**Servo sprue picker for small injection moulding machines**

**Who and why**
- Moulders running small machines unattended. The sprue must leave the open mould and drop into a chute beside the machine every cycle.

**What it does**
- A three-axis robot on the fixed platen, with a gripper for sprues 3 to 20 mm thick.
- Payload: 1 kg.
- Swivel: 130° at 225°/s.
- Travel along the clamp axis: 350 mm at 1 m/s, out to 590 mm from the swivel axis.
- Vertical travel: 800 mm at 3.3 m/s. The jaws reach at least 500 mm below the platen's top and clear it by at least 200 mm when raised.
- The arm can be leaned 0 to 15° by hand for awkward moulds.
- Time in the mould: 1.2 s at most.

**Fits onto**
- Platen: four M12 threads on 110 x 124 mm, and two 10 mm dowel holes 124 mm apart on the pattern's centre line.
- The machine's cabinet holds the controller and amplifiers. It gives 230 V for 1,000 W of motors, 24 V, and air at 6 bar.

**Limits**
- Headroom: 1,300 mm above the platen.
- Mass: 30 kg complete. No unit that a fitter hangs by hand may exceed 15 kg.
- Surroundings: warm, oily air, with moulded parts below that must stay clean.

**Safety**
- Category 1 stop (EN 60204-1) from the machine's circuit.
- The arm must not fall when power goes.
- The mould may close only when two independent signals say that the arm is up.

**Business**
- 300 a year.
- Mid-priced: cost matters, but downtime matters more to the buyer.
- Built by a small automation maker with its own machine shop.
- No money for casting or moulding tools; any other tooling must be cheap enough for 300 a year.
- One fitter builds each robot.

# The design

**Getting 800 mm of travel under a 1,300 mm ceiling**

The vertical travel shapes everything else, so I start there. The arm's guide has to sit at beam height, and its upper end comes out 627 mm above the platen. A one-piece slide must rise a full 800 mm above that, which makes 1,427 mm. That breaks the ceiling.

So the arm has two nested stages of 400 mm each. The middle stage is an 80 x 76 mm aluminium profile, 740 mm long. The inner stage is 55 x 38 mm and runs inside it. Raised, the rigid parts end about 1,102 mm above the platen. The jaws then clear the platen by 238 mm, and fully down they reach 561 mm below it.

A second motor could drive the inner stage, but it would ride on a moving stage and add to what the lift must carry. I use a doubling belt instead. It runs round two idlers in the middle stage, with one strand held by the fixed plate and the other by the inner stage. The inner stage then moves 1:1 with the middle one, and 1.65 m/s becomes 3.3 m/s at the jaws.

For the main lift I consider a rack, but a greased rack above an open mould drips on the parts. A 15 mm toothed belt is clamped at both ends of the middle stage. It passes round the drive pulley and two plain 50 mm rollers; its high-flex cord accepts back bends down to 40 mm.

**Sizing the lift**

I estimate 3.7 kg for the middle stage, and 3.4 kg for the inner stage with gripper and payload. The inner stage counts double at the belt, so holding takes (3.7 + 2 x 3.4) x 9.81 = 103 N.

A 400 W motor of 1.27 Nm with a 3:1 gearhead and a pulley of 15.9 mm pitch radius gives 1.27 x 3 x 0.9 / 0.0159 = 216 N rated, and about 620 N peak. At 3,000 rpm the 20-tooth pulley feeds 1,000 x 100 mm a minute, or 1.67 m/s. The spring-applied brake holds 2 x 3 / 0.0159 = 377 N, well over the 103 N.

**Reaching out without loading the swivel**

The beam is a closed 110 x 48 mm profile, 530 mm long, with two size 15 rails 72 mm apart. The carriage's four ball blocks sit on the swivel side of the arm, so the arm can run out to 590 mm, level with the beam's nose.

The demoulding motor could ride on the carriage. With its gearhead it weighs 1.9 kg, which at 590 mm adds 11 Nm to the swivel bearing. I stand it 6 mm from the swivel axis instead and run a belt along the beam. It has 200 W, 0.64 Nm and 5:1, which gives 181 N and 1 m/s.

The carriage, arm and payload come to about 13.5 kg. Counting only the beam's outer shell, and taking it as held to the end of the swivel plate, its tip sinks 132 x 376³ / (3 x 70,000 x 1.18 million) = 0.03 mm. Bending of the beam is negligible.

**The swivel**

The moving mass gives 13.5 x 0.59² = 4.7 kg m², or about 6 with the beam. The size 60 planetary gearhead used on the other axes is good for 28 Nm and would need a separate bearing. A flat strain wave unit of 80:1 carries 79 Nm rated and 213 Nm peak, and has its own crossed roller bearing. With 1.27 Nm at the motor it delivers 1.27 x 80 x 0.7 = 71 Nm and 225°/s.

I estimate the bearing's tilting load at full reach at 90 Nm at rest, 180 Nm at the demoulding drive's peak force and 260 Nm at the lift's. It allows 313 Nm. Both peaks together would pass that limit, so the controller must not run these two axes at once at full reach. A lift overrun there is worse: its two end buffers, at 2,400 N each, put up to 2 x 2,400 x 0.59 = 2,830 Nm on the bearing. The demoulding axis's end buffer, also at 2,400 N, is too much as well: scaled from that drive's 500 N peak, it adds up to (180 - 90) x 2,400 / 500 = 432 Nm to the 90 Nm at rest. Longer, softer buffers on both axes or a stronger bearing must be worked out before release.

A full-speed swing holds about ½ x 6 x 3.93² = 46 J. At each end, a wedge under the swivel plate meets a 70 J polyurethane buffer.

**Where the column goes**

A column directly under the swivel would enclose the motor, and I would have to cut a window in it to reach the plugs. I stand a 140 x 80 x 2.5 mm steel tube 125 mm behind the axis and hang the motor in front, behind a sheet cover. The price is clearance: at 240 mm reach the raised arm passes the head plate's back corners with only 6 mm to spare. The controller swivels only with the arm retracted. That gap can crush a hand, so before release the swing needs a guard whose door switch is wired into the machine's stop circuit. Its panels and door have to be worked out to suit the machine's own guards and the chute.

**Leaning the arm**

The tilt plate turns on a 12 mm pin in the carriage plate. Two M8 screws in arc slots, 89 mm from the pin, clamp it. A set screw in the pin's groove keeps the arm on while the clamps are loose.

**Making 300 a year**

- The three profiles are extruded. A hollow 740 mm long cannot be milled out, and a porthole die for extruding it is cheap beside a casting tool. Rail seats are milled afterwards; both beam seats and their shoulders are cut in one set-up, so the rails come out parallel.
- Plates, clamps and lugs are milled from 6061. Their outlines and pockets suit ordinary cutters, mostly in two set-ups.
- The pedestal is laser-cut plate and sawn tube, welded. The foot's underside and the drive's seat are machined after welding, which removes the distortion where it matters.
- Covers and brackets are laser-cut and folded.
- Rollers, pins and spacers are turned.
- Motors, reducers, rails, toothed pulleys, belts, buffers and the pneumatic pliers are bought. The pliers' 16 mm piston gives 0.6 x 201 = 120 N at 6 bar, and the jaws open to about 36 mm at the tips.

Idler bearings are closed types and the ball blocks have wipers, because of the oily air.

**Leads**

A 38 mm hose loops from the pedestal to a box on the beam and takes up the swivel. Two 28 mm hoses arch on from there. One carries the lift motor's cables to the tilt plate; the other carries air and sensor leads to the inner stage. The hoses are slit and their fittings divisible, so a lead can be replaced with its plugs on.

**Building and servicing it**

The swivel motor and its adapter are joined on the bench and lowered through the head plate, and the reducer is bolted on top. The beam follows with its drive and carriage. The telescope is built separately: the inner stage slides into the middle one with its belt already wound and clamped, and the tension screws are reached from outside. The finished arm is hung in the carriage by its pin. Lids go on last, after the cables.

**Check against the brief**

- Travels of 130°, 350 mm and 800 mm, and 590 mm reach: met.
- Speeds: met by motor speed and ratio, at 225°/s, 1 m/s and 3.3 m/s.
- Jaw depth and clearance: met, at 561 and 238 mm against 500 and 200 mm. Leaned 15°, the jaws still reach 519 mm down.
- Payload of 1 kg: missed by the jaws, otherwise to be tested. The swivel bearing sees an estimated 260 of 313 Nm, a thin margin that holds only while lift and demoulding axis run one after the other and neither hits its buffers, and the jaws' hold on 1 kg fails by the sum. At the lift's peak force they would speed up at 2 x (620 - 103) / (3.7 + 4 x 3.4) = 60 m/s², and 1 kg would pull with 70 N. The controller therefore keeps the jaws to 20 m/s² while they hold a sprue, and the pull falls to 1 x (20 + 9.81) = 30 N. But the piston's 4.75 mm stroke gives each jaw only 120 x 4.75 / 36 = 16 N on average, which would still need a friction of 30 / (2 x 16) = 0.94. Stronger pliers are needed before release; they have to be worked out, and cost arm weight. An emergency stop still brakes at peak force, so whether the new pliers keep their hold then has to be tested.
- Sprues of 3 to 20 mm: met by the present jaws, which close to 0.2 mm and open to 36 mm at the tips; the thickest go in their lower half. The stronger pliers must open as far.
- Lean of 0 to 15°: the range is met, but the clamp is the weak spot. Two M8 at 17 kN and a friction of 0.1, as oil can get between the plates, hold 2 x 17,000 x 0.1 x 0.089 = 303 Nm. With the jaws 1.07 m below the pin, that is a side pull of about 283 N, over the drive's 181 N rated but under its 500 N peak. While the arm is down, the controller therefore limits that drive to its rated 181 N. This puts at most 181 x 1.07 = 194 Nm on the clamp when the jaws pull, and keeps the acceleration to 181 / 13.5 = 13 m/s². An emergency stop there may shift the lean, and has to be tested.
- Time in the mould, 1.2 s: to be tested. The empty 800 mm stroke should take about 0.3 s at peak force, and the gentler one with a sprue 0.8 / 3.3 + 3.3 / 20 = 0.41 s. That leaves about 0.5 s for gripping and demoulding.
- Headroom: met by the rigid parts at about 1,102 mm. The hose to the inner stage arches higher when the arm is up, and is to be checked on the first build.
- Total mass, 30 kg: missed. My estimate is 34 kg; 30 kg stays the specified budget. Before release at least 4 kg must come off, and whatever the stronger pliers and the new buffers or bearing add, chiefly from the pedestal's 6.9 kg of steel; what that costs in stiffness and money has to be worked out.
- Hand-hung units under 15 kg: met by estimate; the heaviest is the pedestal at 12.1 kg. Whether one fitter can do every step alone is to be tried on the first build.
- Platen pattern: met, with four M12 screws on 110 x 124 mm and two 10 mm dowels 124 mm apart on the centre line.
- Motor power: met, 400 + 200 + 400 = 1,000 W.
- Arm held without power: met by the brake. The swivel and demoulding axes have no brake; relays short their motors' windings through resistors, and how far they coast has to be measured.
- Category 1 stop: the amplifiers brake all axes before torque goes off; stopping times to be tested.
- Two arm-up signals: met, by an inductive switch on the inner stage and the lift motor's encoder.
- Warm, oily air, and clean parts below: to be tested over time, since the rails still carry a film of lubricant.
- Sprue into the chute: the swing carries it out and a spring opens the pliers. That it drops every cycle, unattended, is to be tested.
- Cost: not costed. Whether the price is mid-range, and what the three extrusion dies add to each robot at 300 a year, has to be worked out before release.

None of the changes needed before release is in the model yet: it still has the present pliers, lift and demoulding buffers and swivel bearing and the full 6.9 kg of pedestal steel, and it lacks the swing's guard with its door switch.

design.py (build123d, millimetres) builds the pieces and their assembly, and ends with product, the parts list, where each made piece names the folder of its shop programs. Its other words: bodies: what moves as one, the first standing still; joins: how the copies of a body hold; joints: a tree, each at 0 in the pose drawn; stops: copies that meet at the end of a range; loops: pins that close a linkage; couples: gears, screws, belts and cables; springs: their two ends; cables: drawn only; order: each copy with the way it comes from, and how far; show: about six seconds of the product at work; stands: false if it is held, hung or bolted down; mounted: what a wall, door or bench holds; hosted: borne by the machine named in part_of; part_of: the larger machine; yearly: how many are made in a year; spec: the ratings, loads, sizes and flows of such a product; drives: what moves each axis; tools: tool points with their payload; unit: two parts of one bought reducer or screw; tolerances: datums, sizes and fits that matter, by piece. Part 1 of 4:

FILE: design.py
"""Servo sprue picker for a small injection moulding machine: swivel B, demoulding axis X, hand-set tilt, telescope Y and sprue pliers."""
from collections import defaultdict
from functools import cache
from math import asin, atan2, cos, degrees, hypot, pi, radians, sin, sqrt, tan

from build123d import *


UP, DOWN, LEFT, RIGHT, FRONT, BACK = (0, 0, 1), (0, 0, -1), (-1, 0, 0), (1, 0, 0), (0, -1, 0), (0, 1, 0)
STANDING, HANGING = (Align.CENTER, Align.CENTER, Align.MIN), (Align.CENTER, Align.CENTER, Align.MAX)

# Axes. The origin is under the swivel axis, level with the tips of the platen screws; the beam points to -x.
SWIVEL, X_STROKE, TILT, STAGE_STROKE = 130, 350, 15, 400
REACH_MIN, REACH, STAGE_OUT = 240, 345, 125
B_RATIO, X_RATIO, Y_RATIO = 80, 5, 3
OVERRUN, SWIVEL_OVERRUN = 5, 2  # mm and degrees from each end of a stroke to its buffer

# ISO metric screws: pitch, clearance hole, ISO 4762 head and socket, counterbore
PITCH = {3: 0.5, 4: 0.7, 5: 0.8, 6: 1, 8: 1.25, 10: 1.5, 12: 1.75}
CORE = {3: 2.5, 4: 3.3, 5: 4.2, 6: 5, 8: 6.8, 10: 8.5}
CLEAR = {3: 3.4, 4: 4.5, 5: 5.5, 6: 6.6, 8: 9, 10: 11, 12: 13.5}
HEAD = {3: 5.5, 4: 7, 5: 8.5, 6: 10, 8: 13, 12: 18}
SOCKET = {3: 2.5, 4: 3, 5: 4, 6: 5, 8: 6, 12: 10}
SINK = {4: 8, 5: 9.5, 6: 11, 8: 14.5}
LEAD_IN, DOWEL_GRIP, CLINCH_D = 0.5, 0.02, 5.4  # a dowel's fast hole is reamed so much under size; hole for an M4 clinch nut
G18, G18_PITCH = 9.73, 0.907  # ISO 228 G1/8

# Size 15 profile rail and its ball block
RAIL_W, RAIL_H, RAIL_PITCH, RAIL_END, RAIL_SINK_D, RAIL_SINK = 15, 12.5, 60, 20, 7.5, 5.3
BLOCK_W, BLOCK_H, BLOCK_L, BLOCK_STEEL, BLOCK_GAP, BLOCK_HOLES = 34, 24, 57, 40, 4.5, 26
SEAT_GROOVE = 1.5  # runs along each side of a stage's milled rail seat
RAIL_PAD, SHOULDER_W, SHOULDER_H = 7, 3, 1.5  # wall under a rail, and the rib that an X rail is pushed against

# Polyurethane buffers. A slide's takes 10 J in 8 mm at 2.4 kN: X brings 8 J to one, the arm 26 J to three. The swivel's takes its 48 J in 14 mm at 7 kN.
BUFFER_D, BUFFER_H, BUFFER_STUD = 18, 18, 6
SWIVEL_BUFFER_D, SWIVEL_BUFFER_H, SWIVEL_BUFFER_STUD = 40, 32, 10

# Servomotors and planetary gearheads; DIN 6885 keys
MOTOR_W, MOTOR_CORNER, MOTOR_FLANGE, MOTOR_PILOT, MOTOR_PCD = 58, 11, 7, 50, 70
SHAFT_D, MOTOR_SHAFT, KEY_W, KEY_SEAT, KEYWAY_TO = 14, 30, 5, 3, 9.3
STATOR_200, STATOR_400, BRAKE_L, END_L, ENCODER_L, ENCODER_CAP_L = 42, 60, 25, 37, 8, 16
PLUG_X, PLUG_Y, PLUG_L, PLUG_NOSE, SOCKET_L = (-9.5, 12), 40.5, 44, 8, 22
PLUG_THREADS, PLUG_WALL = (17, 12), 2  # M17 for power and brake, M12 for the encoder: neither fits the other's socket
GEAR_D, GEAR_L, GEAR_FLANGE, GEAR_PILOT, GEAR_PCD, GEAR_SHAFT = 60, 63, 17, 40, 52, 35
MOTOR_KEY, MOTOR_KEY_Z, PULLEY_KEY, PULLEY_KEY_Z = 12, 23, 22, 22

# HTD belts: pitch, width, back, tooth height, tooth root and tip widths
BELT_5M, BELT_3M = (5, 15, 1.7, 1.95, 2.9, 1.5), (3, 9, 1.2, 1.1, 1.7, 0.8)
GROOVE_5M, GROOVE_3M = (2.2, 1.6, 0.45), (1.28, 0.9, 0.25)  # the pulleys' HTD grooves: depth, bottom radius, tip radius
PULLEY_TEETH, PULLEY_D, PULLEY_FLANGE_D, PULLEY_FLANGE = 20, 30.7, 36, 2
PULLEY_HUB_D, PULLEY_HUB, PULLEY_FACE = 24, 10.5, 17
SMALL_TEETH, SMALL_D, SMALL_FLANGE_D, SMALL_W, SMALL_FLANGE = 18, 16.4, 19, 12, 1.2
UPPER_TEETH, UPPER_D, UPPER_FLANGE_D = 20, 18.3, 21  # the upper doubling idler carries the inner stage, and has room for the larger bearings
IDLER_W, ROLLER_D, ROLLER_RIM = 20, 50, 2  # the Y belt's high-flex cord bears a back idler of 40
ROLLER_GRIP, ROLLER_BAND = 0.015, (-0.013, 0.008)  # a roller's bearing seats are 22 N7, as the outer rings turn under the belt's load
B6900, B685, B695 = (10, 13.8, 22, 6), (5, 6.9, 11, 5), (5, 7.6, 13, 4)  # bore, race, outside, width
JAW_W, JAW_SCREWS, SMALL_JAW_W, SMALL_JAW_SCREWS, SMALL_JAW_PITCH = 35, 26, 22, 16, 18
DRIVER_JAW_L, DRIVER_JAW_T, ANCHOR_JAW_L, ANCHOR_JAW_T = 36, 4, 72, 6  # the doubling belt's ends meet in the anchor, each held by twelve teeth

# Pedestal
PLATEN_Z, FOOT_W, FOOT_T, PLATEN_X, PLATEN_Y = 23.5, 150, 9, 110, 124  # four M12 and two dowels of 10
COLUMN_W, COLUMN_D, COLUMN_WALL, COLUMN_R, COLUMN_Y = 140, 80, 2.5, 5, 125  # the arm swivels round the column and its head plate at the least reach
HEAD_Z, HEAD_T, HEAD_W, HEAD_FRONT, HEAD_BACK, HEAD_CORNER = 404, 8, 150, -68, COLUMN_Y + COLUMN_D / 2 + 6, 33
SEAT_D, SEAT_DEPTH, HEAD_BORE = 114, 1, 90  # the swivel drive's seat; it and the foot's underside are machined after welding
VENT, FOOT_VENT = (120, 60, 10), (130, 70, 6)  # openings at the column's ends
CHEEK_T, CHEEK_H, CHEEK_FRONT, CHEEK_BACK = 2, 268, -30, 110
SKIN, BEND_R = 1.5, 1.5
DRIVE_COVER_FRONT, DRIVE_COVER_BACK, DRIVE_COVER_CORNER = -64, -16, 32
JUNCTION_W, JUNCTION_H, JUNCTION_D, JUNCTION_LID, JUNCTION_WALL, JUNCTION_Y, JUNCTION_Z = 120, 122, 70, 10, 3, 48, 260
JUNCTION_PORT, AIR_PORT_D = (38, 20), 7  # all ports' distance from the box's floor, and the hose's height above its middle
WAY_D, WAY_Y, WAY_Z = 26, 45, 235  # cable way from the box to the swivel motor
REGULATOR_Y, REGULATOR_Z, REGULATOR_OFF = 140, 140, 22
BOSS_L, BOSS_W, BOSS_T = 14, 20, 10  # tapped bosses for the regulator

# Swivel drive: flat size 32 strain wave unit with its crossed roller bearing
UNIT_D, UNIT_PCD, UNIT_SCREWS, UNIT_PILOT, UNIT_CASE, UNIT_H, SPLINE_H = 112, 104, 18, 86, 40, 43, 16
OUTPUT_D, OUTPUT_PCD, OUTPUT_SCREWS, OUTPUT_PILOT = 76, 57, 10, 26
ADAPTER_H, ADAPTER_FLANGE, ADAPTER_NECK, ADAPTER_RIM, ADAPTER_FLOOR, SEAL_D, SEAL_H, ORING_D, ORING_CORD = 16, 6, 82, 2.5, 14.5, 24, 7, 90, 2
SWIVEL_T, SWIVEL_HUB, SWIVEL_TONGUE, SWIVEL_BACK = 16, 2, 214, 40
UNIT_Z = HEAD_Z + HEAD_T - SEAT_DEPTH + ADAPTER_FLANGE
SWIVEL_Z = UNIT_Z + UNIT_H + SWIVEL_HUB

# Swivel stop: a wedge under the swivel plate meets a buffer on a post at either side
POST_X, POST_H, POST_T, STRIKE_Y, EAR = 84, 26, 10, 18, 7  # the buffer's axis, its face, and the land round the post's weld
POST_Y = STRIKE_Y - SWIVEL_BUFFER_H
LUG_ANGLE, LUG_WEDGE = 90 + SWIVEL / 2, 90 - SWIVEL / 2 - SWIVEL_OVERRUN
LUG_IN, LUG_OUT, LUG_H, LUG_DOWEL_R, LUG_SCREW_R, LUG_SCREWS = 62, 106, 44, 76, 95, 20

# Beam
BEAM_L, BEAM_H, BEAM_D, BEAM_WALL, BEAM_ROOT = 530, 110, 48, 2.5, -56
RIB_H, PORT_IN, PAD_FROM, PORT_WALL, RIB_CORE = 12, 6, 17, 3, 16
DOWEL_SLOT = 8  # the outer dowel stands in a slot along the beam, and only sets its direction
BEAM_Z = SWIVEL_Z + SWIVEL_T + BEAM_H / 2
X_RAIL_L, X_RAIL_FROM, X_RAIL_Z, X_BLOCKS = 510, 2, 36, (70.5, 140)
X_MOTOR_Y, X_CENTRES, X_JAW_AT, X_JAW_L, X_JAW_T = -6, 550, 132.5, 60, 7  # the clamp's screws lie clear of the tilt plate
NOSE_T, PLATE_T, PLATE_BACK, LEDGE, LEDGE_H, SHELF_Z, REAR_X = 8, 10, 30, 12, 31, 9, 48
REAR_WINDOWS = [((-38, 11), (-21, 6)), ((-38, 20), (-54, -36))]  # y and z
NOSE_X = BEAM_ROOT - BEAM_L
NOSE_BUFFER_AT, ROOT_BUFFER_AT = (13, -19), (21, 0)  # y and z
CARRIAGE_END, X_LUG_AT = REACH_MIN - OVERRUN + BEAM_ROOT - BUFFER_H, REACH_MIN + X_STROKE + OVERRUN + NOSE_X + BUFFER_H  # the faces that meet them
X_LUG_L, X_LUG_T, X_LUG_Z, X_LUG_TOE, X_LUG_SCREWS = 14, 11, (-27.5, 9), -11, (-19, 2)
FORK_W, FORK_H, FORK_GAP, FORK_TIP, FORK_THROAT, FORK_HEEL, FORK_PLAY = 18, 40, 24, 10, 20, 32, 0.4
WINDOW_END, SLOT_END_R = 24 - X_CENTRES, 6
COVER_L, COVER_H, COVER_FRONT, COVER_BACK, NOSE_SLOPE, NOSE_BLUNT, BEVEL_H, BEVEL_D = 686, 120, -60, 22, 15, 3, 15, 10
COVER_END, COVER_TOP = REAR_X + PLATE_T, BEAM_H / 2 + SKIN
HATCH_X, HATCH_H, SEAM, EYE_X, COVER_SCREW_PITCH = -46, 39, 0.6, -527, 104

# Connection box
BOX_L, BOX_FOOT, BOX_H, BOX_W, BOX_Y, BOX_BEVEL_H, BOX_BEVEL_D = 85, 62, 102, 108, -4, 21, 12
BRACKET_T, BRACKET_W, BRACKET_TAB, BRACKET_TAB_W = 3, 104, 30, 76
HOSE_D, TRUNK_D, FITTING_H, FITTING_FLOOR, LOCKNUT_H = 28, 38, 40, 12, 6
HIGH_GLAND, LOW_GLAND, TRUNK_GLAND = (22, -33), (28, 33), (55, -4)
# What each hose carries, as (x, y, diameter) in its fittings
X_LEADS, Y_LEADS, IO_LEAD, AIR_LEAD = [(-3, 10, 7), (6, 9, 6)], [(1, 2, 7), (7, -4, 6)], (0, -10, 5), (-9, 0, 4)
EARTH_LEADS = [(-8, -7, 3), (12, 3, 3)]  # to the connection box and to the hose holder
HIGH_LEADS, LOW_LEADS = [(0, -4, 7), (0, 4, 6), (6, 0, 3)], [(-2, 0, 4), (2, 0, 3), (0, 4, 3)]
HIGH_TWIST, GRIP_H, GRIP_SQUEEZE = -140, 10, 0.03
TOOTH_WASHER, EARTH_RING, EARTH_BARREL = 0.5, 0.8, (7, 8)  # serrated washer; a ring lug's thickness, and its barrel's offset and height
BOARD_W, BOARD_H, BOARD_T, BOARD_HOLES, BOARD_Y, BOARD_Z, STANDOFF_H = 56, 50, 1.6, (48, 42), -18, 47, 8
BOARD_PLUGS = {6: (-14.5, 4), 2: (13, -8), 3: (13, 8), 4: (-17, -8)}  # poles: place on the board
BOARD_PLUG_H, VALVE_T, VALVE_Y, VALVE_Z = 10, 16, 23, 35
GROMMET_D, GROMMET_Y, GROMMET_Z, GROMMET_GAP = 11, 43, (36, 52), 7.5  # a plugged lead is laid in through the gap

# Carriage and tilt plate: x from the arm's centre line, z from the beam's middle
SLIDE_T, PIVOT_X, PIVOT_D, SLOT_R, SLOT_LEAN = 12, 20, 12, 89, 6.5
PIVOT_HEAD, PIVOT_NECK, PIVOT_GROOVE, CLAMP_WASHER, WEDGE_WASHER = (16, 2), 9, 5.4, 4, 2.5
TILT_Y = BLOCK_H + SLIDE_T
CARRIAGE_OUTLINE = [(-8, -103), (46, -103), (46, -54), (CARRIAGE_END, -54), (CARRIAGE_END, 54), (64, 54), (54, 103), (-8, 103)]
TILT_OUTLINE = [(-21, -103), (42, -103), (42, -80), (90, -68), (110, 22), (137, 57), (137, 76), (160, 100), (160, 191), (25, 191), (-21, 108)]
CARRIAGE_WINDOW, TILT_WINDOW = [(46, -16), (100, -16), (100, 16), (46, 16)], [(40, -36), (80, -36), (97, 54), (40, 54)]
Y_BLOCKS, Y_MOTOR, Y_ROLLERS, ANCHOR_X, ANCHOR_SCREWS = (-45.5, 89), (116, 149), (-55, 98), 30, (117, 140)
CUP_W, CUP_T, CUP_D, CUP_FLOOR, CUP_HOLES, PIN_SEAT, PIN_HEAD_D, SPACER_FOOT_D = 80, 6, 68, 6, 67, 3, 13, 24
HOLDER_T, HOLDER_W, HOLDER_H, HOLDER_REACH, HOLDER_GLAND, HOLDER_X, HOLDER_Z = 4, 44, 66, 58, 36, 52, 229

# Middle stage: y from its front face, z from the profile's lower end
MIDDLE_Y, MIDDLE_Z = TILT_Y + SLIDE_T + BLOCK_H, 250
MIDDLE_L, MIDDLE_W, MIDDLE_D, MIDDLE_R, CAP_T = 740, 80, 76, 4, 5
FRONT_WALL, SIDE_WALL, BACK_WALL, SIDE_RIB, SIDE_RIB_Y, PAD_W = 3, 2, 2, 9, 41, 36
Y_RAIL_L, OUTER_RAIL_TOP, INNER_BLOCKS = 630, 692, (87, 220)
Y_STOP_X, Y_STOP_Y, Y_STOPS = 15, -12.5, (38, 721)  # the lift's buffers, and the faces that they stand on
STOP_W, STOP_H, STOP_L, STOP_SCREWS, STOP_SINK = 44, 22, 18, 12, 8.5
LIFT_LUG_W, LIFT_LUG_L, LIFT_LUG_SCREWS = 48, 22, (0, 18)
TOP_OF_LIFT = BEAM_Z - MIDDLE_Z - STAGE_OUT  # where the beam's middle lies along the retracted stage
LIFT_LUGS = (Y_STOPS[0] + BUFFER_H + OVERRUN - TOP_OF_LIFT + LIFT_LUG_L / 2, Y_STOPS[1] - BUFFER_H - OVERRUN - TOP_OF_LIFT - STAGE_STROKE - LIFT_LUG_L / 2)
Y_BELT_X, Y_BELT_Y, Y_JAWS, Y_JAW_L, Y_JAW_LIP, BELT_CAP_T = 50, -5, (42, 722), 30, 4, 4
Y_JAW_TRAVEL = 6  # each jaw hangs on a jack screw in line with the belt
DOUBLING_X, DOUBLING_Y, DOUBLING_Z, DOUBLING_CENTRES = 27.5, 19, 98, 627
SLOT_W, SIDE_SLOT, BACK_SLOT = 24, 198, (74, 596)  # the side slot is open at the top
ROLLER_OFF, STUD_OFF = BLOCK_H + Y_BELT_Y - IDLER_W / 2, DOUBLING_Y - FRONT_WALL - SMALL_W / 2
CARRIER_W, CARRIER_T, STUD_D, STUD_GRIP, SLIDE_TAIL, SLIDE_TRAVEL = 14, 8, 8, 0.04, 74, 5  # what carries the doubling idlers
ANCHOR_Z, ANCHOR_FOOT, ANCHOR_FOOT_H, ANCHOR_FINGER, FRAME_BEVEL = 95.5, (25, 35), 17, 147, 2.5  # z from the beam's middle

# Inner stage: y from its front face, z from the profile's lower end
INNER_Y, INNER_Z = MIDDLE_Y + RAIL_PAD + BLOCK_H, 103
INNER_W, INNER_D, INNER_R, INNER_BACK_PAD, INNER_RAIL_Z = 55, 38, 3, 6, 67
RETRACTED = MIDDLE_Z - INNER_Z - STAGE_OUT  # how far the retracted inner stage stands out of the middle one
INNER_L = MIDDLE_L + RETRACTED - OVERRUN - BUFFER_H
DRIVER_Z, DRIVER_SPINE, DRIVER_ARM, DRIVER_SCREWS = 702.5, 18, 16, (705, 731)
STAGE_STOP_X, STAGE_LUG_W, STAGE_LUG_H, STAGE_LUG_L = -28, 17, 26, 28
STAGE_LUG_TOP = INNER_L - DRIVER_ARM - BUFFER_H - RETRACTED - STAGE_STROKE - OVERRUN
TAIL_Z, TAIL_LEG, TAIL_NECK, TAIL_GLAND, TAIL_WAY = 557, 42, 22, 60, 518  # the low hose's bracket
SWITCH_L, SWITCH_W, SWITCH_H, SWITCH_Y, SWITCH_GAP = 28, 16, 10, 18, 2  # the arm-up switch on that bracket
FLAG_T, FLAG_L, FLAG_H, FLAG_Z = 2, 40, 17, 540  # its flag on the middle stage, seen over the top 20 mm of the stroke
GRIPPER_Y, FLANGE_W, FLANGE_T, STUB_H, SLIT, GROOVE_X, GROOVE_W = 19.5, 60, 10, 45, 1.5, 16.5, 9

# Sprue pliers: z from the collar's top
SHANK_D, SHANK_L, PLIERS_W, PISTON_D, JAW_T, JAW_L = 20, 45, 25, 16, 5, 51
JAW_PIVOT_Y, JAW_PIVOT_Z, JAW_TAIL, JAW_OPEN, LINK_L = 8, -30, 12.5, 20, 8.2
TAIL_PIN = (JAW_PIVOT_Y - JAW_TAIL * sin(radians(JAW_OPEN)), JAW_PIVOT_Z + JAW_TAIL * cos(radians(JAW_OPEN)))
KNEE_Z = TAIL_PIN[1] + sqrt(LINK_L**2 - TAIL_PIN[0] ** 2)
GRIP_STROKE = KNEE_Z - JAW_PIVOT_Z - JAW_TAIL - sqrt(LINK_L**2 - JAW_PIVOT_Y**2)
SPRING_Z, SPRING_L, PISTON_H = 2, 28, 8
MONITOR_T, MONITOR_Z, COUPLING_D, COUPLING_L, COUPLING_NOSE = 7, -18, 6.5, 13, 4  # its plug passes through the holder's groove
MONITOR_SOCKET = Plane((MONITOR_T, 0, -7), z_dir=RIGHT).location

TRUNK_POINTS = [("base", (167, -255, 467)), ("base", (171, -285, 655)), ("base", (143, -140, 788))]
HIGH_POINTS = [("beam", (90, -90, 860)), ("beam", (30, -112, 1018)), ("beam", (-130, -115, 1064))]
LOW_POINTS = [("beam", (110, 110, 849)), ("beam", (-13, 360, 1006)), ("inner", (-297, 330, 887))]  # bows backward, with slack for full reach, tilt and stroke together


# ---- Hole patterns, in the coordinates of the piece named. Each place is a hole's mouth, its z pointing out of the metal.

def facing(out, *points):
    return [Plane(p, z_dir=out).location for p in points]


def circle(pcd, count, z, start=0):
    return [(pcd / 2 * cos(radians(start + 360 * k / count)), pcd / 2 * sin(radians(start + 360 * k / count)), z) for k in range(count)]


def pair(span, middle=0):
    return middle - span / 2, middle + span / 2


def block_holes(y, *centres):
    return [(x, y, z) for cx, cz in centres for x in pair(BLOCK_HOLES, cx) for z in pair(BLOCK_HOLES, cz)]


def rail_holes(length):
    return range(RAIL_END, length, RAIL_PITCH)


def on(base, places, lift=0):
    return [base * place * Pos(0, 0, lift) for place in places]


FOOT_HOLES = facing(UP, *[(x, y, FOOT_T) for x in pair(PLATEN_X) for y in pair(PLATEN_Y)])
FOOT_DOWELS = facing(DOWN, *[(0, y, 0) for y in pair(PLATEN_Y)])
FIXTURE_HOLES = facing(UP, *[(x, 58, HEAD_T) for x in pair(120)])  # the weldment is bolted down by these for machining, and hung by them for coating
POST_HOLE = facing(BACK, (0, 0, POST_H))
LUG_OUTLINE = [(r, s * (r * sin(radians(LUG_WEDGE)) - STRIKE_Y) / cos(radians(LUG_WEDGE))) for r, s in ((LUG_IN, -1), (LUG_OUT, -1), (LUG_OUT, 1), (LUG_IN, 1))]
LUG_HOLES, LUG_DOWEL = facing(UP, *[(LUG_SCREW_R, y, 0) for y in pair(LUG_SCREWS)]), facing(UP, (LUG_DOWEL_R, 0, 0))
LUG_ON_PLATE = Rot(0, 0, LUG_ANGLE)
CHEEK_COVER = [(CHEEK_FRONT + 7, z) for z in pair(CHEEK_H - 50, -CHEEK_H / 2)]
JUNCTION_HOLES = facing(RIGHT, *[(JUNCTION_WALL, y, z) for y in pair(60) for z in pair(106)])
AIR_PORT = facing(DOWN, (JUNCTION_PORT[0], 10, -JUNCTION_H / 2))
EARTH_HOLE = facing(RIGHT, (JUNCTION_WALL, 15, 25))
JUNCTION_CORNERS = facing(RIGHT, *[(JUNCTION_D, y, z) for y in pair(JUNCTION_W - 14) for z in pair(JUNCTION_H - 14)])
CONNECTOR_HOLES = facing(BACK, *[(x, 0, z) for x in pair(32) for z in pair(83)])  # size 10 B bulkhead housing
REGULATOR_HOLES = facing(RIGHT, *[(0, y, 62) for y in pair(28)])
MOTOR_HOLES = facing(DOWN, *circle(MOTOR_PCD, 4, 0, 45))
FRONT_SOCKETS = facing(UP, *[(x, PLUG_Y, (SOCKET_L - END_L) / 2) for x in PLUG_X])
REAR_SOCKETS = facing(DOWN, *[(x, PLUG_Y, -(SOCKET_L + END_L) / 2) for x in PLUG_X])
PULLEY_SCREW = facing(LEFT, (-PULLEY_HUB_D / 2, 0, 5.5))
BLOCK_THREADS = facing(UP, *[(x, y, BLOCK_H) for x in pair(BLOCK_HOLES) for y in pair(BLOCK_HOLES)])
GEAR_HOLES = facing(UP, *circle(GEAR_PCD, 4, 0, 45))
UNIT_HOLES = facing(UP, *circle(UNIT_PCD, UNIT_SCREWS, 0, 90))
OUTPUT_HOLES = facing(UP, *circle(OUTPUT_PCD, OUTPUT_SCREWS, 0, 90))
TONGUE_HOLES = facing(DOWN, *[(-86 - 20 * k, -BEAM_D / 2, 0) for k in range(6)])
TONGUE_DOWELS = facing(UP, *[(x, -BEAM_D / 2, SWIVEL_T) for x in (-69, -203)])
# about the beam's middle on the swivel axis
PORTS = [(y, z) for y in (-PORT_IN, PORT_IN - BEAM_D) for z in pair(BEAM_H - 2 * PORT_IN)]
NOSE_HOLES = facing(LEFT, *[(NOSE_X - NOSE_T, y, z) for y, z in PORTS])
ROOT_HOLES = facing(RIGHT, *[(BEAM_ROOT + PLATE_T + LEDGE, y, z) for y, z in PORTS])
JACK_HOLE = facing(LEFT, (NOSE_X - NOSE_T, X_MOTOR_Y, 0))
LOCK_HOLES = facing(LEFT, *[(NOSE_X - NOSE_T, X_MOTOR_Y, z) for z in pair(28)])
NOSE_BUFFER, ROOT_BUFFER = facing(RIGHT, (NOSE_X, *NOSE_BUFFER_AT)), facing(LEFT, (BEAM_ROOT, *ROOT_BUFFER_AT))
LEDGE_HOLES = facing(UP, *[(BEAM_ROOT + PLATE_T + LEDGE / 2, y, SHELF_Z) for y in pair(56, X_MOTOR_Y)])
REAR_SHELF_HOLES = facing(RIGHT, *[(COVER_END, y, SHELF_Z + PLATE_T / 2) for y in pair(50, -10)])
REAR_FOOT_HOLES = facing(RIGHT, *[(COVER_END, y, -(BEAM_H + SWIVEL_T) / 2) for y in pair(56, -7)])
COVER_HOLES = facing(UP, *[(BEAM_ROOT + PLATE_T / 2 - COVER_SCREW_PITCH * k, -BEAM_D / 2, BEAM_H / 2) for k in range(6)])
HATCH_HOLES = facing(UP, *[(REAR_X + PLATE_T / 2, y, BEAM_H / 2) for y in pair(50, -10)])
EYE_HOLE = facing(UP, (EYE_X, -BEAM_D / 2, BEAM_H / 2))
BACK_HOLES = facing(BACK, *[(x + PLATE_T / 2, PLATE_BACK, z) for x in (BEAM_ROOT, REAR_X) for z in pair(90)])
# the gland bracket
BRACKET_HOLES = facing(RIGHT, *[(BRACKET_T, y, z) for y in (-26, 8) for z in (17, 80)])
LID_HOLES = facing(DOWN, *[(BRACKET_TAB - 10, y, 0) for y in pair(50)])
STANDOFF_HOLES = facing(RIGHT, *[(0, y, z) for y in pair(BOARD_HOLES[0], BOARD_Y) for z in pair(BOARD_HOLES[1], BOARD_Z)])
VALVE_HOLES = facing(RIGHT, *[(BRACKET_T, VALVE_Y, z) for z in pair(12, VALVE_Z + 8)])
GROMMET_HOLES = facing(RIGHT, *[(BRACKET_T, GROMMET_Y, z) for z in GROMMET_Z])
BOX_EARTH = [Plane((BRACKET_T, -10, 82), BACK, RIGHT).location]
# carriage plate and tilt plate, about their joint face
X_LAND_Y = X_MOTOR_Y + PULLEY_D / 2
CUP_ON_TILT = Plane((Y_MOTOR[0], 0, Y_MOTOR[1]), DOWN, BACK).location
X_BLOCK_AT = [(x, z) for z in pair(2 * X_RAIL_Z) for x in X_BLOCKS]
CARRIAGE_HOLES = facing(BACK, *block_holes(0, *X_BLOCK_AT))
X_JAW_HOLES = facing(BACK, *[(x, 0, z) for x in pair(X_JAW_L / 2) for z in pair(JAW_SCREWS)])
X_LUG_HOLES = facing(BACK, *[(X_LUG_AT + X_LUG_L / 2, 0, z) for z in X_LUG_SCREWS])
PIVOT_SCREW = facing(LEFT, (CARRIAGE_OUTLINE[0][0], -SLIDE_T / 2, 0))
CLAMP_HOLES = facing(FRONT, *[(PIVOT_X + x, 0, z) for x, z, _ in circle(2 * SLOT_R, 2, 0, 90 + SLOT_LEAN)])
LIFT_LUG_HOLES = facing(FRONT, *[(x, 0, 0) for x in LIFT_LUG_SCREWS])
TILT_HOLES = facing(FRONT, *block_holes(0, *[(0, z) for z in Y_BLOCKS]))
ROLLER_X = Y_BELT_X + ROLLER_D / 2
ROLLER_HOLES = facing(FRONT, *[(ROLLER_X, 0, z) for z in Y_ROLLERS])
ROLLER_SEATS = facing(BACK, *[(ROLLER_X, SLIDE_T, z) for z in Y_ROLLERS])
ANCHOR_HOLES = facing(FRONT, *[(ANCHOR_X, 0, z) for z in ANCHOR_SCREWS])
CUP_CORNERS = facing(DOWN, *[(x, y, -CUP_T) for x in pair(CUP_HOLES) for y in pair(CUP_HOLES)])
HOLDER_HOLES = facing(FRONT, *[(x, -HOLDER_T, 12 - HOLDER_H) for x in pair(24)])
HOLDER_EARTH = [Plane((0, -HOLDER_T, 12 - HOLDER_H), UP, FRONT).location]
# the stages
CAP_SPOTS = [(0, RAIL_PAD / 2), *[(x, MIDDLE_D - 5) for x in pair(67)]]
JACK_SPOT = (MIDDLE_W / 2 + 1, Y_BELT_Y - 1)
CAP_BUFFER = facing(DOWN, (0, INNER_Y - MIDDLE_Y - 2, 0))
STOP_HOLES = facing(FRONT, *[(x, -STOP_H, -STOP_L / 2) for x in pair(STOP_SCREWS)])
STOP_BUFFERS = facing(UP, *[(x, Y_STOP_Y, 0) for x in pair(2 * Y_STOP_X)])
STOPS_ON_MIDDLE = [Pos(0, 0, Y_STOPS[0]), Pos(0, 0, Y_STOPS[1]) * Rot(0, 180, 0)]
STAGE_LUG_HOLES = facing(FRONT, *[(STAGE_STOP_X, 0, z) for z in pair(16, STAGE_LUG_TOP - STAGE_LUG_L / 2)])
SLIDE_JACK = (DOUBLING_X, FRONT_WALL + CARRIER_T / 2)
FLAG_HOLES = facing(BACK, *[(CAP_SPOTS[2][0], MIDDLE_D, z) for z in pair(24, FLAG_Z)])
MIDDLE_HOLES = facing(FRONT, *block_holes(0, *[(0, z) for z in INNER_BLOCKS]))
STUD_HOLES = facing(FRONT, *[(DOUBLING_X, 0, z) for z in (DOUBLING_Z, DOUBLING_Z + DOUBLING_CENTRES)])
Y_LAND_X = Y_BELT_X - BELT_5M[2]
Y_JAW_SLOTS = facing(RIGHT, *[(Y_LAND_X, SIDE_RIB_Y, z) for z in pair(14)])
Y_JAW_HOLES = facing(RIGHT, *[(Y_LAND_X, y, 0) for y in pair(JAW_SCREWS, Y_BELT_Y)])
DRIVER_JAW_HOLES, ANCHOR_JAW_HOLES = [facing(UP, *[(x, y, 0) for x in range((SMALL_JAW_PITCH - length) // 2, length // 2, SMALL_JAW_PITCH) for y in pair(SMALL_JAW_SCREWS)]) for length in (DRIVER_JAW_L, ANCHOR_JAW_L)]
DRIVER_T, DRIVER_BELT_Y = BLOCK_H - 1, MIDDLE_Y + DOUBLING_Y - INNER_Y
DRIVER_HOLES = facing(FRONT, *[(0, -DRIVER_T, z) for z in DRIVER_SCREWS])
DRIVER_BUFFER = facing(DOWN, (STAGE_STOP_X, DRIVER_BELT_Y, INNER_L - DRIVER_ARM))
JAW_ON_DRIVER = Plane((DOUBLING_X - SMALL_D / 2, DRIVER_BELT_Y, DRIVER_Z), UP, RIGHT).location
JAW_ON_ANCHOR = Plane((DOUBLING_X + SMALL_D / 2, BLOCK_H + DOUBLING_Y, ANCHOR_Z), UP, LEFT).location
ANCHOR_OUT = MIDDLE_W / 2 + 5
ANCHOR_CLAMP_HOLES = on(JAW_ON_ANCHOR * Rot(180, 0, 0), ANCHOR_JAW_HOLES, ANCHOR_OUT - JAW_ON_ANCHOR.position.X)
SWITCH_HOLES = facing(UP, *[(-6, y, 0) for y in pair(10, SWITCH_Y)])
TAIL_HOLES = facing(BACK, *[(0, HOLDER_T, z) for z in (18, 34)])
TAIL_WAY_HOLE = facing(BACK, (0, INNER_D, TAIL_WAY))
STUB_HOLES = facing(FRONT, *[(x, FRONT_WALL - GRIPPER_Y, 24) for x in pair(40)])
PINCH_HOLE = facing(FRONT, (13.5, FRONT_WALL - GRIPPER_Y, 38))


# ---- Features; each works on the part or sketch that is being built.

def slab(x, y, z, mode=Mode.ADD):
    with Locations((sum(x) / 2, sum(y) / 2, sum(z) / 2)):
        Box(abs(x[1] - x[0]), abs(y[1] - y[0]), abs(z[1] - z[0]), mode=mode)


def patch(x, y, mode=Mode.ADD, r=0):
    with Locations((sum(x) / 2, sum(y) / 2)):
        if r:
            RectangleRounded(abs(x[1] - x[0]), abs(y[1] - y[0]), r, mode=mode)
        else:
            Rectangle(abs(x[1] - x[0]), abs(y[1] - y[0]), mode=mode)


def disc(d, z0, z1, mode=Mode.ADD):
    with Locations((0, 0, (z0 + z1) / 2)):
        Cylinder(d / 2, abs(z1 - z0), mode=mode)


def outline(plane, corners, r=0):
    """A sketch of straight sides, its corners rounded by r."""
    with BuildSketch(plane, mode=Mode.PRIVATE) as sketch:
        Polygon(*corners, align=None)
        if r:
            fillet(sketch.vertices(), r)
    return sketch.sketch


def turned(*profile, mode=Mode.ADD):
    """Revolves a profile of (diameter, z) about z."""
    revolve(outline(Plane.XZ, [(d / 2, z) for d, z in profile]), Axis.Z, mode=mode)


def hexagon(flats, z0, z1, mode=Mode.ADD):
    corners = [(x, y) for x, y, _ in circle(flats / cos(pi / 6), 6, 0)]
    extrude(outline(Plane.XY.offset(z0), corners), z1 - z0, dir=UP, mode=mode)


def plain(d, places, depth):
    with Locations(*places):
        Cylinder(d / 2, depth, align=HANGING, mode=Mode.SUBTRACT)


def seat(d, places, depth):
    """A reamed or bored hole with its lead-in."""
    plain(d, places, depth)
    with Locations(*places):
        Cone(d / 2, d / 2 + LEAD_IN, LEAD_IN, align=HANGING, mode=Mode.SUBTRACT)


def cleared(m, places, depth, sunk=0):
    plain(CLEAR[m], places, depth)
    if sunk:
        plain(SINK[m], places, sunk)


def tapped(m, places, depth):
    """A blind thread, drilled three pitches deeper."""
    plain(m, places, depth)
    plain(CORE[m], places, depth + 3 * PITCH[m])


def tooth_grooves(kind, plane, length):
    """The grooves of a belt clamp, along the plane's x."""
    pitch, width, _, height, root, _ = kind
    with BuildSketch(plane, mode=Mode.PRIVATE) as grooves:
        with GridLocations(pitch, 0, round(length / pitch), 1):
            SlotCenterToCenter(width + 0.4, root + 0.3, rotation=90)
    extrude(grooves.sketch, -height - 0.2, mode=Mode.SUBTRACT)


def folded(plane, corners, t, r):
    """The section of a bent sheet from the corners of its outer face, listed anticlockwise."""
    points = [Vector(c) for c in corners]
    inward = [(b - a).normalized().rotate(Axis.Z, 90) for a, b in zip(points, points[1:])]
    inner = [p + (a + b) * (t / (1 + a.dot(b))) for p, a, b in zip(points, inward[:1] + inward, inward + inward[-1:])]
    with BuildSketch(plane, mode=Mode.PRIVATE) as sketch:
        with BuildLine():
            FilletPolyline(*points, radius=r + t)
            FilletPolyline(*inner, radius=r)
            Line(points[0], inner[0])
            Line(points[-1], inner[-1])
        make_face()
    return sketch.sketch


# ---- Pedestal

@cache
def make_foot_plate():
    with BuildPart() as part:
        with BuildSketch():
            RectangleRounded(FOOT_W, FOOT_W, 12)
            RectangleRounded(*FOOT_VENT, mode=Mode.SUBTRACT)
        extrude(amount=FOOT_T)
        cleared(12, FOOT_HOLES, FOOT_T)
        seat(10 - DOWEL_GRIP, FOOT_DOWELS, FOOT_T)
    return part.part


@cache
def make_column():
    with BuildPart() as part:
        with BuildSketch():
            RectangleRounded(COLUMN_W, COLUMN_D, COLUMN_R)
            RectangleRounded(COLUMN_W - 2 * COLUMN_WALL, COLUMN_D - 2 * COLUMN_WALL, COLUMN_R - COLUMN_WALL, mode=Mode.SUBTRACT)
        extrude(amount=HEAD_Z - PLATEN_Z - FOOT_T)
    return part.part


@cache
def make_head_plate():
    half, ear, floor = HEAD_W / 2, POST_X + SWIVEL_BUFFER_D / 2 + EAR, HEAD_T - SEAT_DEPTH
    side = [(half - HEAD_CORNER, HEAD_FRONT), (half, HEAD_FRONT + HEAD_CORNER), (ear, POST_Y - POST_T - EAR), (ear, POST_Y + EAR), (half, STRIKE_Y), (half, HEAD_BACK)]
    with BuildPart() as part:
        extrude(outline(Plane.XY, side + [(-x, y) for x, y in reversed(side)], 8), HEAD_T)
        with BuildSketch(), Locations((0, COLUMN_Y)):
            RectangleRounded(*VENT)
        extrude(amount=HEAD_T, mode=Mode.SUBTRACT)
        disc(SEAT_D, floor, HEAD_T, Mode.SUBTRACT)
        seat(HEAD_BORE, facing(UP, (0, 0, floor)), floor)
        plain(4, on(Pos(0, 0, floor), UNIT_HOLES), floor)
        cleared(8, FIXTURE_HOLES, HEAD_T)
    return part.part


@cache
def make_stop_post():
    with BuildPart() as part:
        with BuildSketch(Plane.XZ):
            patch(pair(SWIVEL_BUFFER_D), (0, POST_H))
            with Locations((0, POST_H)):
                Circle(SWIVEL_BUFFER_D / 2)
        extrude(amount=POST_T)
        plain(8, POST_HOLE, POST_T)
    return part.part


def cheek():
    extrude(outline(Plane.YZ, [(CHEEK_FRONT, -CHEEK_H), (CHEEK_BACK, -CHEEK_H), (CHEEK_BACK, 0), (CHEEK_FRONT, 0)], 2), CHEEK_T)
    plain(CLINCH_D, facing(RIGHT, *[(CHEEK_T, y, z) for y, z in CHEEK_COVER]), CHEEK_T)


@cache
def make_left_cheek():
    with BuildPart() as part:
        cheek()
    return part.part


@cache
def make_right_cheek():
    with BuildPart() as part:
        cheek()
        plain(CLINCH_D, on(Pos(CHEEK_T - JUNCTION_WALL, JUNCTION_Y, JUNCTION_Z - HEAD_Z), JUNCTION_HOLES + EARTH_HOLE), CHEEK_T)
        plain(WAY_D, facing(RIGHT, (CHEEK_T, WAY_Y, WAY_Z - HEAD_Z)), CHEEK_T)
    return part.part


@cache
def make_weld_boss():
    with BuildPart() as part:
        Box(BOSS_L, BOSS_W, BOSS_T)
        plain(4, facing(UP, (0, 0, BOSS_T / 2)), BOSS_T)
    return part.part


@cache
def make_drive_cover():
    half = COLUMN_W / 2 + CHEEK_T + SKIN
    side = [(half - DRIVE_COVER_CORNER, DRIVE_COVER_FRONT), (half, DRIVE_COVER_FRONT + DRIVE_COVER_CORNER), (half, DRIVE_COVER_BACK)]
    with BuildPart() as part:
        extrude(folded(Plane.XY.offset(-CHEEK_H), [(-x, y) for x, y in reversed(side)] + side, SKIN, BEND_R), CHEEK_H - 1, dir=UP)
        plain(CLEAR[5], facing(RIGHT, *[(half, y, z) for y, z in CHEEK_COVER]), 2 * half)
    return part.part


@cache
def make_motor_adapter():
    """Lies between the head plate's seat and the reducer, piloted in both."""
    neck, rim, pilot, spigot, c = ADAPTER_H - ADAPTER_FLANGE, ADAPTER_H + ADAPTER_RIM, HEAD_BORE - 0.03, UNIT_PILOT - 0.03, LEAD_IN
    with BuildPart() as part:
        turned((MOTOR_PILOT + 2 * c, 0), (ADAPTER_NECK - 2 * c, 0), (ADAPTER_NECK, c), (ADAPTER_NECK, neck - 4), (pilot - 2 * c, neck - 4), (pilot, neck - 4 + c), (pilot, neck),
               (UNIT_D, neck), (UNIT_D, ADAPTER_H), (spigot, ADAPTER_H), (spigot, rim - c), (spigot - 2 * c, rim), (80, rim), (80, ADAPTER_FLOOR),
               (SEAL_D + 2 * c, ADAPTER_FLOOR), (SEAL_D, ADAPTER_FLOOR - c), (SEAL_D, ADAPTER_FLOOR - SEAL_H), (20, ADAPTER_FLOOR - SEAL_H), (20, 3.5), (MOTOR_PILOT, 3.5), (MOTOR_PILOT, c))
        with BuildSketch(Plane.XY.offset(ADAPTER_H)):  # O-ring groove
            Circle(ORING_D / 2 + 2.5)
            Circle(ORING_D / 2 - 0.3, mode=Mode.SUBTRACT)
        extrude(amount=-0.75 * ORING_CORD, mode=Mode.SUBTRACT)
        cleared(4, on(Pos(0, 0, ADAPTER_H), UNIT_HOLES), ADAPTER_FLANGE)
        tapped(5, MOTOR_HOLES, 10.3)
    return part.part


# ---- Beam

@cache
def make_swivel_plate():
    front, spigot, tip = 1 - BEAM_D, OUTPUT_PILOT - 0.02, -SWIVEL_HUB - 3
    lobe = [tuple((LUG_ON_PLATE * Pos(LUG_OUTLINE[1])).position)[:2], (LUG_OUT / cos(radians(LUG_ANGLE)), 0)]
    corners = [(-SWIVEL_TONGUE, front), (REAR_X, front), (REAR_X, PLATE_BACK), (20, SWIVEL_BACK), (-40, SWIVEL_BACK), *lobe, (-SWIVEL_TONGUE, 0)]
    with BuildPart() as part:
        extrude(outline(Plane.XY, corners, 7), SWIVEL_T)
        turned((0, 0), (0, tip), (spigot - 2 * LEAD_IN, tip), (spigot, tip + LEAD_IN), (spigot, -SWIVEL_HUB), (OUTPUT_D, -SWIVEL_HUB), (OUTPUT_D, 0))
        cleared(8, on(Pos(0, 0, SWIVEL_T), OUTPUT_HOLES) + on(Pos(0, 0, SWIVEL_T) * LUG_ON_PLATE, LUG_HOLES) + TONGUE_HOLES, SWIVEL_T + SWIVEL_HUB, 8)
        seat(6 - DOWEL_GRIP, TONGUE_DOWELS, SWIVEL_T)
        seat(10 - DOWEL_GRIP, on(LUG_ON_PLATE * Rot(180, 0, 0), LUG_DOWEL), SWIVEL_T)
        tapped(6, on(Pos(-PLATE_T, 0, BEAM_H / 2 + SWIVEL_T), REAR_FOOT_HOLES), 14)
    return part.part


@cache
def make_stop_lug():
    with BuildPart() as part:
        extrude(outline(Plane.XY, LUG_OUTLINE, 5), LUG_H, dir=DOWN)
        tapped(8, LUG_HOLES, 19)
        seat(10, LUG_DOWEL, 13)
    return part.part


@cache
def make_beam_profile():
    top = BEAM_H / 2
    with BuildPart() as part:
        with BuildSketch(Plane.YZ.offset(NOSE_X)):
            patch((-BEAM_D, 0), (-top, top), r=2)
            with BuildSketch(mode=Mode.SUBTRACT) as room:
                patch((BEAM_WALL - BEAM_D, -BEAM_WALL), pair(BEAM_H - 2 * RIB_H))
                for s in (1, -1):
                    patch((-RAIL_PAD, 0), (s * PAD_FROM, s * top), Mode.SUBTRACT)
                    for port, core in zip((PORT_IN + 3 + PORT_WALL - BEAM_D, -PORT_IN - 3 - PORT_WALL), pair(RIB_CORE, -BEAM_D / 2)):  # channels between the screw bosses
                        patch((port, core), (s * (top - RIB_H), s * (top - BEAM_WALL)))
                fillet(room.vertices(), 1.2)
            for z in pair(2 * X_RAIL_Z):  # each rail stands on a shoulder that is milled with its seat
                patch((0, SHOULDER_H), (z - RAIL_W / 2 - SHOULDER_W, z - RAIL_W / 2))
            with Locations(*PORTS):
                Circle(CORE[6] / 2, mode=Mode.SUBTRACT)
        extrude(amount=BEAM_L)
        with BuildSketch(Plane.XZ):  # the idler's window guides its fork
            patch((NOSE_X - 10, WINDOW_END), pair(FORK_H + FORK_PLAY), r=SLOT_END_R)
        extrude(amount=RAIL_PAD, mode=Mode.SUBTRACT)
        plain(4, facing(BACK, *[(BEAM_ROOT - X_RAIL_FROM - s, 0, z) for z in pair(2 * X_RAIL_Z) for s in rail_holes(X_RAIL_L)]), RAIL_PAD)
        plain(4, COVER_HOLES[1:], RIB_H)
        plain(10, EYE_HOLE, RIB_H)
        plain(8, on(Pos(0, 0, -top), TONGUE_HOLES), RIB_H)
        near, far = [(p.position.X, p.position.Y, -top) for p in TONGUE_DOWELS]
        seat(6, facing(DOWN, near), RIB_H)
        with BuildSketch(Plane(far)):
            SlotOverall(DOWEL_SLOT, 6)
        extrude(amount=RIB_H, mode=Mode.SUBTRACT)
        plain(6, facing(LEFT, *[(NOSE_X, y, z) for y, z in PORTS]) + facing(RIGHT, *[(BEAM_ROOT, y, z) for y, z in PORTS]), 15)
    return part.part


@cache
def make_nose_plate():
    with BuildPart() as part:
        with BuildSketch(Plane.YZ.offset(NOSE_X)):
            patch((-BEAM_D, COVER_BACK), pair(BEAM_H), r=2)
        extrude(amount=-NOSE_T)
        cleared(6, NOSE_HOLES, NOSE_T, 4.5)
        cleared(5, JACK_HOLE, NOSE_T)
        plain(5, LOCK_HOLES, NOSE_T)
        plain(5, NOSE_BUFFER, NOSE_T)
    return part.part


@cache
def make_root_plate():
    with BuildPart() as part:
        with BuildSketch(Plane.YZ.offset(BEAM_ROOT)):
            patch((-BEAM_D, PLATE_BACK), pair(BEAM_H), r=2)
            patch(pair(38, X_MOTOR_Y), pair(32), Mode.SUBTRACT, 6)  # both strands of the belt pass here
        extrude(amount=PLATE_T + LEDGE)
        slab((BEAM_ROOT + PLATE_T, 0), (-BEAM_D, PLATE_BACK), (SHELF_Z, BEAM_H / 2), Mode.SUBTRACT)
        slab((BEAM_ROOT + PLATE_T, 0), (-BEAM_D, PLATE_BACK), (-BEAM_H / 2, SHELF_Z - LEDGE_H), Mode.SUBTRACT)
        cleared(6, ROOT_HOLES, PLATE_T + LEDGE, LEDGE + 6.5)
        tapped(5, LEDGE_HOLES, 12)
        tapped(5, ROOT_BUFFER, 7.5)
        tapped(4, COVER_HOLES[:1] + BACK_HOLES[:2], 8)
    return part.part


@cache
def make_gear_shelf():
    with BuildPart() as part:
        with BuildSketch(Plane.XY.offset(SHELF_Z)):
            patch((BEAM_ROOT + PLATE_T, REAR_X), (-BEAM_D, PLATE_BACK), r=2)
        extrude(amount=PLATE_T)
        seat(GEAR_PILOT, facing(UP, (0, X_MOTOR_Y, SHELF_Z + PLATE_T)), PLATE_T)
        cleared(5, on(Pos(0, X_MOTOR_Y, SHELF_Z) * Rot(180, 0, 0), GEAR_HOLES), PLATE_T, 5.2)
        cleared(5, on(Pos(0, 0, PLATE_T), LEDGE_HOLES), PLATE_T)
        tapped(5, on(Pos(-PLATE_T, 0, 0), REAR_SHELF_HOLES), 13)
    return part.part


@cache
def make_rear_plate():
    box = Pos(COVER_END - BRACKET_T, BOX_Y, COVER_TOP - BOX_H)
    with BuildPart() as part:
        with BuildSketch(Plane.YZ.offset(REAR_X)):
            patch((-BEAM_D, PLATE_BACK), (-BEAM_H / 2 - SWIVEL_T, BEAM_H / 2), r=2)
            for y, z in REAR_WINDOWS:
                patch(y, z, Mode.SUBTRACT, 6)
        extrude(amount=PLATE_T)
        cleared(5, REAR_SHELF_HOLES, PLATE_T, 5.5)
        cleared(6, REAR_FOOT_HOLES, PLATE_T, 6.5)
        plain(5, on(box, BRACKET_HOLES), PLATE_T)
        plain(3, on(box, VALVE_HOLES), PLATE_T)
        plain(4, on(box, BOX_EARTH), PLATE_T)
        tapped(4, HATCH_HOLES + BACK_HOLES[2:], 8)
    return part.part


@cache
def make_idler_fork():
    with BuildPart() as part:
        with BuildSketch(Plane.XZ):
            patch((-FORK_HEEL, FORK_TIP), pair(FORK_H), r=2)
            patch((-FORK_THROAT, 2 * FORK_TIP), pair(FORK_GAP + 0.15), Mode.SUBTRACT, 4.5)
        extrude(amount=FORK_W / 2, both=True)
        seat(B6900[0], facing(UP, (0, 0, FORK_H / 2)), FORK_H)
        plain(5, facing(LEFT, (-FORK_HEEL, 0, 0)), FORK_HEEL - FORK_THROAT)
    return part.part


def cover_section(x, back, low):
    """The cover from its back edge over the upper bevel and down the front to the corners in low."""
    return folded(Plane.YZ.offset(x), [(back, COVER_TOP), (COVER_FRONT + BEVEL_D, COVER_TOP), (COVER_FRONT, COVER_TOP - BEVEL_H), *low], SKIN, BEND_R)


@cache
def make_beam_cover():
    tip, low = COVER_END - COVER_L, COVER_TOP - COVER_H
    run = tan(radians(NOSE_SLOPE))
    with BuildPart() as part:
        extrude(cover_section(tip, COVER_BACK, [(COVER_FRONT, low + BEVEL_H), (COVER_FRONT + BEVEL_D, low)]), COVER_L, dir=RIGHT)
        nose = [(tip - run, low - 1), (tip + NOSE_BLUNT + 1, low - 1), (tip + NOSE_BLUNT * run, low + NOSE_BLUNT),
                (tip + (COVER_H - SKIN) * run, COVER_TOP - SKIN), (tip + (COVER_H - SKIN) * run, COVER_TOP + 1), (tip - run, COVER_TOP + 1)]
        extrude(outline(Plane.XZ, nose), 100, both=True, mode=Mode.SUBTRACT)
        slab((HATCH_X, COVER_END), (COVER_FRONT, COVER_BACK), (COVER_TOP - HATCH_H, COVER_TOP), Mode.SUBTRACT)
        cleared(4, on(Pos(0, 0, SKIN), COVER_HOLES), SKIN)
        cleared(10, on(Pos(0, 0, SKIN), EYE_HOLE), SKIN)
    return part.part


@cache
def make_motor_hatch():
    with BuildPart() as part:
        extrude(cover_section(COVER_END, PLATE_BACK + SKIN, [(COVER_FRONT, COVER_TOP - HATCH_H + SEAM)]), COVER_END - HATCH_X - SEAM, dir=LEFT)
        with BuildSketch(Plane.XY.offset(COVER_TOP)):
            with Locations((0, X_MOTOR_Y + GEAR_D / 2)):
                SlotCenterToCenter(GEAR_D, GEAR_D + 2, rotation=90)
        extrude(amount=-SKIN, mode=Mode.SUBTRACT)
        cleared(4, on(Pos(0, 0, SKIN), HATCH_HOLES), SKIN)
    return part.part


@cache
def make_back_cover():
    with BuildPart() as part:
        with BuildSketch(Plane.XZ.offset(-PLATE_BACK)):
            patch((BEAM_ROOT, COVER_END - SEAM), pair(BEAM_H - 2 * SEAM), r=2)
        extrude(amount=-SKIN)
        cleared(4, on(Pos(0, SKIN, 0), BACK_HOLES), SKIN)
    return part.part

@cache
def make_gland_bracket():
    side = [(BRACKET_TAB_W / 2, 0), (BRACKET_TAB_W / 2, 9), (BRACKET_W / 2, BOX_BEVEL_H + 2), (BRACKET_W / 2, BOX_H)]
    with BuildPart() as part:
        extrude(folded(Plane.XZ, [(BOX_L - 2.5, BOX_H), (0, BOX_H), (0, SKIN), (BRACKET_TAB, SKIN)], BRACKET_T, BRACKET_T), BRACKET_W / 2, both=True)
        extrude(outline(Plane.YZ, side + [(-y, z) for y, z in reversed(side)]), BOX_L, mode=Mode.INTERSECT)
        plain(25.4, facing(UP, (*HIGH_GLAND, BOX_H), (*LOW_GLAND, BOX_H)), BRACKET_T)  # M25 fittings
        plain(40.4, facing(UP, (*TRUNK_GLAND, BOX_H)), BRACKET_T)  # M40 fitting
        cleared(5, BRACKET_HOLES, BRACKET_T)
        cleared(3, VALVE_HOLES, BRACKET_T)
        cleared(4, BOX_EARTH, BRACKET_T)
        plain(GROMMET_D, GROMMET_HOLES, BRACKET_T)
        for z in GROMMET_Z:
            slab((0, BRACKET_T), (GROMMET_Y, BRACKET_W), pair(GROMMET_GAP, z), Mode.SUBTRACT)
        plain(4.2, on(Pos(BRACKET_T, 0, 0), STANDOFF_HOLES), BRACKET_T)
        plain(CLINCH_D, LID_HOLES, SKIN + BRACKET_T)
    return part.part


@cache
def make_box_lid():
    half, floor, root, gap = BOX_W / 2, BOX_W / 2 - BOX_BEVEL_D, BOX_FOOT - 6, SKIN + 0.4
    side = [(floor, 0), (half, BOX_BEVEL_H), (half, BOX_H)]
    flap = [(floor - 5, 0), (floor - 5, 4), (floor, 4), (half - gap, BOX_BEVEL_H + 0.7), (half - gap, BOX_H + 1)]
    with BuildPart() as end:
        extrude(folded(Plane.XZ, [(root, 0), (BOX_FOOT, 0), (BOX_L, BOX_H)], SKIN, BEND_R), half, both=True)
        extrude(outline(Plane.YZ, flap + [(-y, z) for y, z in reversed(flap)]), BOX_L + 1, mode=Mode.INTERSECT)
    with BuildPart() as part:
        extrude(folded(Plane.YZ, [(-y, z) for y, z in reversed(side)] + side, SKIN, BEND_R), BOX_L, dir=RIGHT)
        extrude(outline(Plane.XZ, [(SEAM, 0), (BOX_FOOT, 0), (BOX_L, BOX_H), (SEAM, BOX_H)]), BOX_W, both=True, mode=Mode.INTERSECT)
        slab((root, BOX_L), pair(2 * floor - 6), (0, SKIN), Mode.SUBTRACT)  # bend reliefs
        add(end.part)
        cleared(4, LID_HOLES, SKIN)
    return part.part


@cache
def make_distributor_board():
    with BuildPart() as part:
        Box(BOARD_W, BOARD_H, BOARD_T, align=STANDING)
        with GridLocations(*BOARD_HOLES, 2, 2):
            Hole(1.6)
    return part.part


# ---- Rollers, idler studs and belt clamps

def bearing_seats(bearing, width, grip=0.01):
    _, _, outside, depth = bearing
    disc(outside - 2, 0, width, Mode.SUBTRACT)
    seat(outside - grip, facing(DOWN, (0, 0, 0)) + facing(UP, (0, 0, width)), depth)


@cache
def make_belt_roller():
    with BuildPart() as part:
        disc(ROLLER_D, 0, IDLER_W)
        disc(ROLLER_D + 2 * ROLLER_RIM, 0, ROLLER_RIM)
        disc(ROLLER_D + 2 * ROLLER_RIM, IDLER_W - ROLLER_RIM, IDLER_W)
        bearing_seats(B6900, IDLER_W, ROLLER_GRIP)
    return part.part


def ring(bore, outside, height):
    with BuildPart() as part:
        disc(outside, 0, height)
        disc(bore, 0, height, Mode.SUBTRACT)
    return part.part


@cache
def make_fork_spacer():
    return ring(B6900[0] + 0.2, PIN_HEAD_D, (FORK_GAP - IDLER_W) / 2)


@cache
def make_bearing_sleeve():
    return ring(B6900[0] + 0.2, PIN_HEAD_D, IDLER_W - 2 * B6900[3])


@cache
def make_roller_spacer():
    """Its wide foot carries the belt's moment into the tilt plate."""
    bore, foot = B6900[0] + 0.2, ROLLER_OFF - 1.5
    with BuildPart() as part:
        turned((bore, 0), (SPACER_FOOT_D, 0), (SPACER_FOOT_D, foot), (PIN_HEAD_D, foot), (PIN_HEAD_D, ROLLER_OFF), (bore, ROLLER_OFF))
    return part.part


@cache
def make_roller_pin():
    d, head, end = B6900[0], ROLLER_OFF + IDLER_W, 0.5 - PIN_SEAT  # ends short of its seat's floor, so that the screw clamps the bearings
    with BuildPart() as part:
        turned((0, end), (d - 1, end), (d, end + 0.5), (d, head), (PIN_HEAD_D, head), (PIN_HEAD_D, head + 2.5), (PIN_HEAD_D - 1, head + 3), (0, head + 3))
        tapped(5, facing(DOWN, (0, 0, end)), 10)
    return part.part


@cache
def make_idler_stud():
    d, shank, clip = B685[0], STUD_D + STUD_GRIP, STUD_OFF + SMALL_W + 0.1
    with BuildPart() as part:  # ends short of the wall, so that its screw clamps the carrier; groove for a DIN 6799 clip of 4
        turned((0, 0.1), (shank - 1, 0.1), (shank, 0.6), (shank, CARRIER_T), (11, CARRIER_T), (11, STUD_OFF - 0.5), (6.5, STUD_OFF - 0.5), (6.5, STUD_OFF),
               (d, STUD_OFF), (d, clip), (4, clip), (4, clip + 0.75), (d, clip + 0.75), (d, clip + 2.2), (d - 0.6, clip + 2.5), (0, clip + 2.5))
        tapped(4, facing(DOWN, (0, 0, 0.1)), 5.2)
    return part.part


def carrier(tail):
    """Lies in the channel between the middle profile's rail pad and its side wall, and keeps an idler's stud from turning."""
    with BuildSketch(Plane.XZ, mode=Mode.PRIVATE) as plan:
        patch(pair(CARRIER_W), (-tail, CARRIER_W / 2), r=2)
    extrude(plan.sketch, -CARRIER_T)
    seat(STUD_D, facing(BACK, (0, CARRIER_T, 0)), CARRIER_T)


@cache
def make_idler_carrier():
    with BuildPart() as part:
        carrier(CARRIER_W / 2 + 4)
    return part.part


@cache
def make_tension_slide():
    with BuildPart() as part:
        carrier(SLIDE_TAIL)
        tapped(4, facing(DOWN, (0, CARRIER_T / 2, -SLIDE_TAIL)), 15)
    return part.part


@cache
def make_x_belt_jaw():
    with BuildPart() as part:
        with BuildSketch(Plane.XZ):
            RectangleRounded(X_JAW_L, JAW_W, 2)
        extrude(amount=X_JAW_T)
        tooth_grooves(BELT_5M, Plane((0, 0, 0), RIGHT, BACK), X_JAW_L)
        plain(4, X_JAW_HOLES, X_JAW_T)
    return part.part


@cache
def make_x_belt_block():
    with BuildPart() as part:
        with BuildSketch(Plane.XZ):
            RectangleRounded(2 * (CARRIAGE_END - X_JAW_AT), JAW_W, 2)  # flush with the carriage's end, where both meet the buffer
        extrude(amount=X_LAND_Y - BLOCK_H)
        slab(pair(X_JAW_L), (0, BELT_5M[2] - 0.1), pair(BELT_5M[1] + 0.4), Mode.SUBTRACT)
        cleared(4, on(Pos(0, BLOCK_H - X_LAND_Y, 0), X_JAW_HOLES), BLOCK_H - X_LAND_Y)
    return part.part
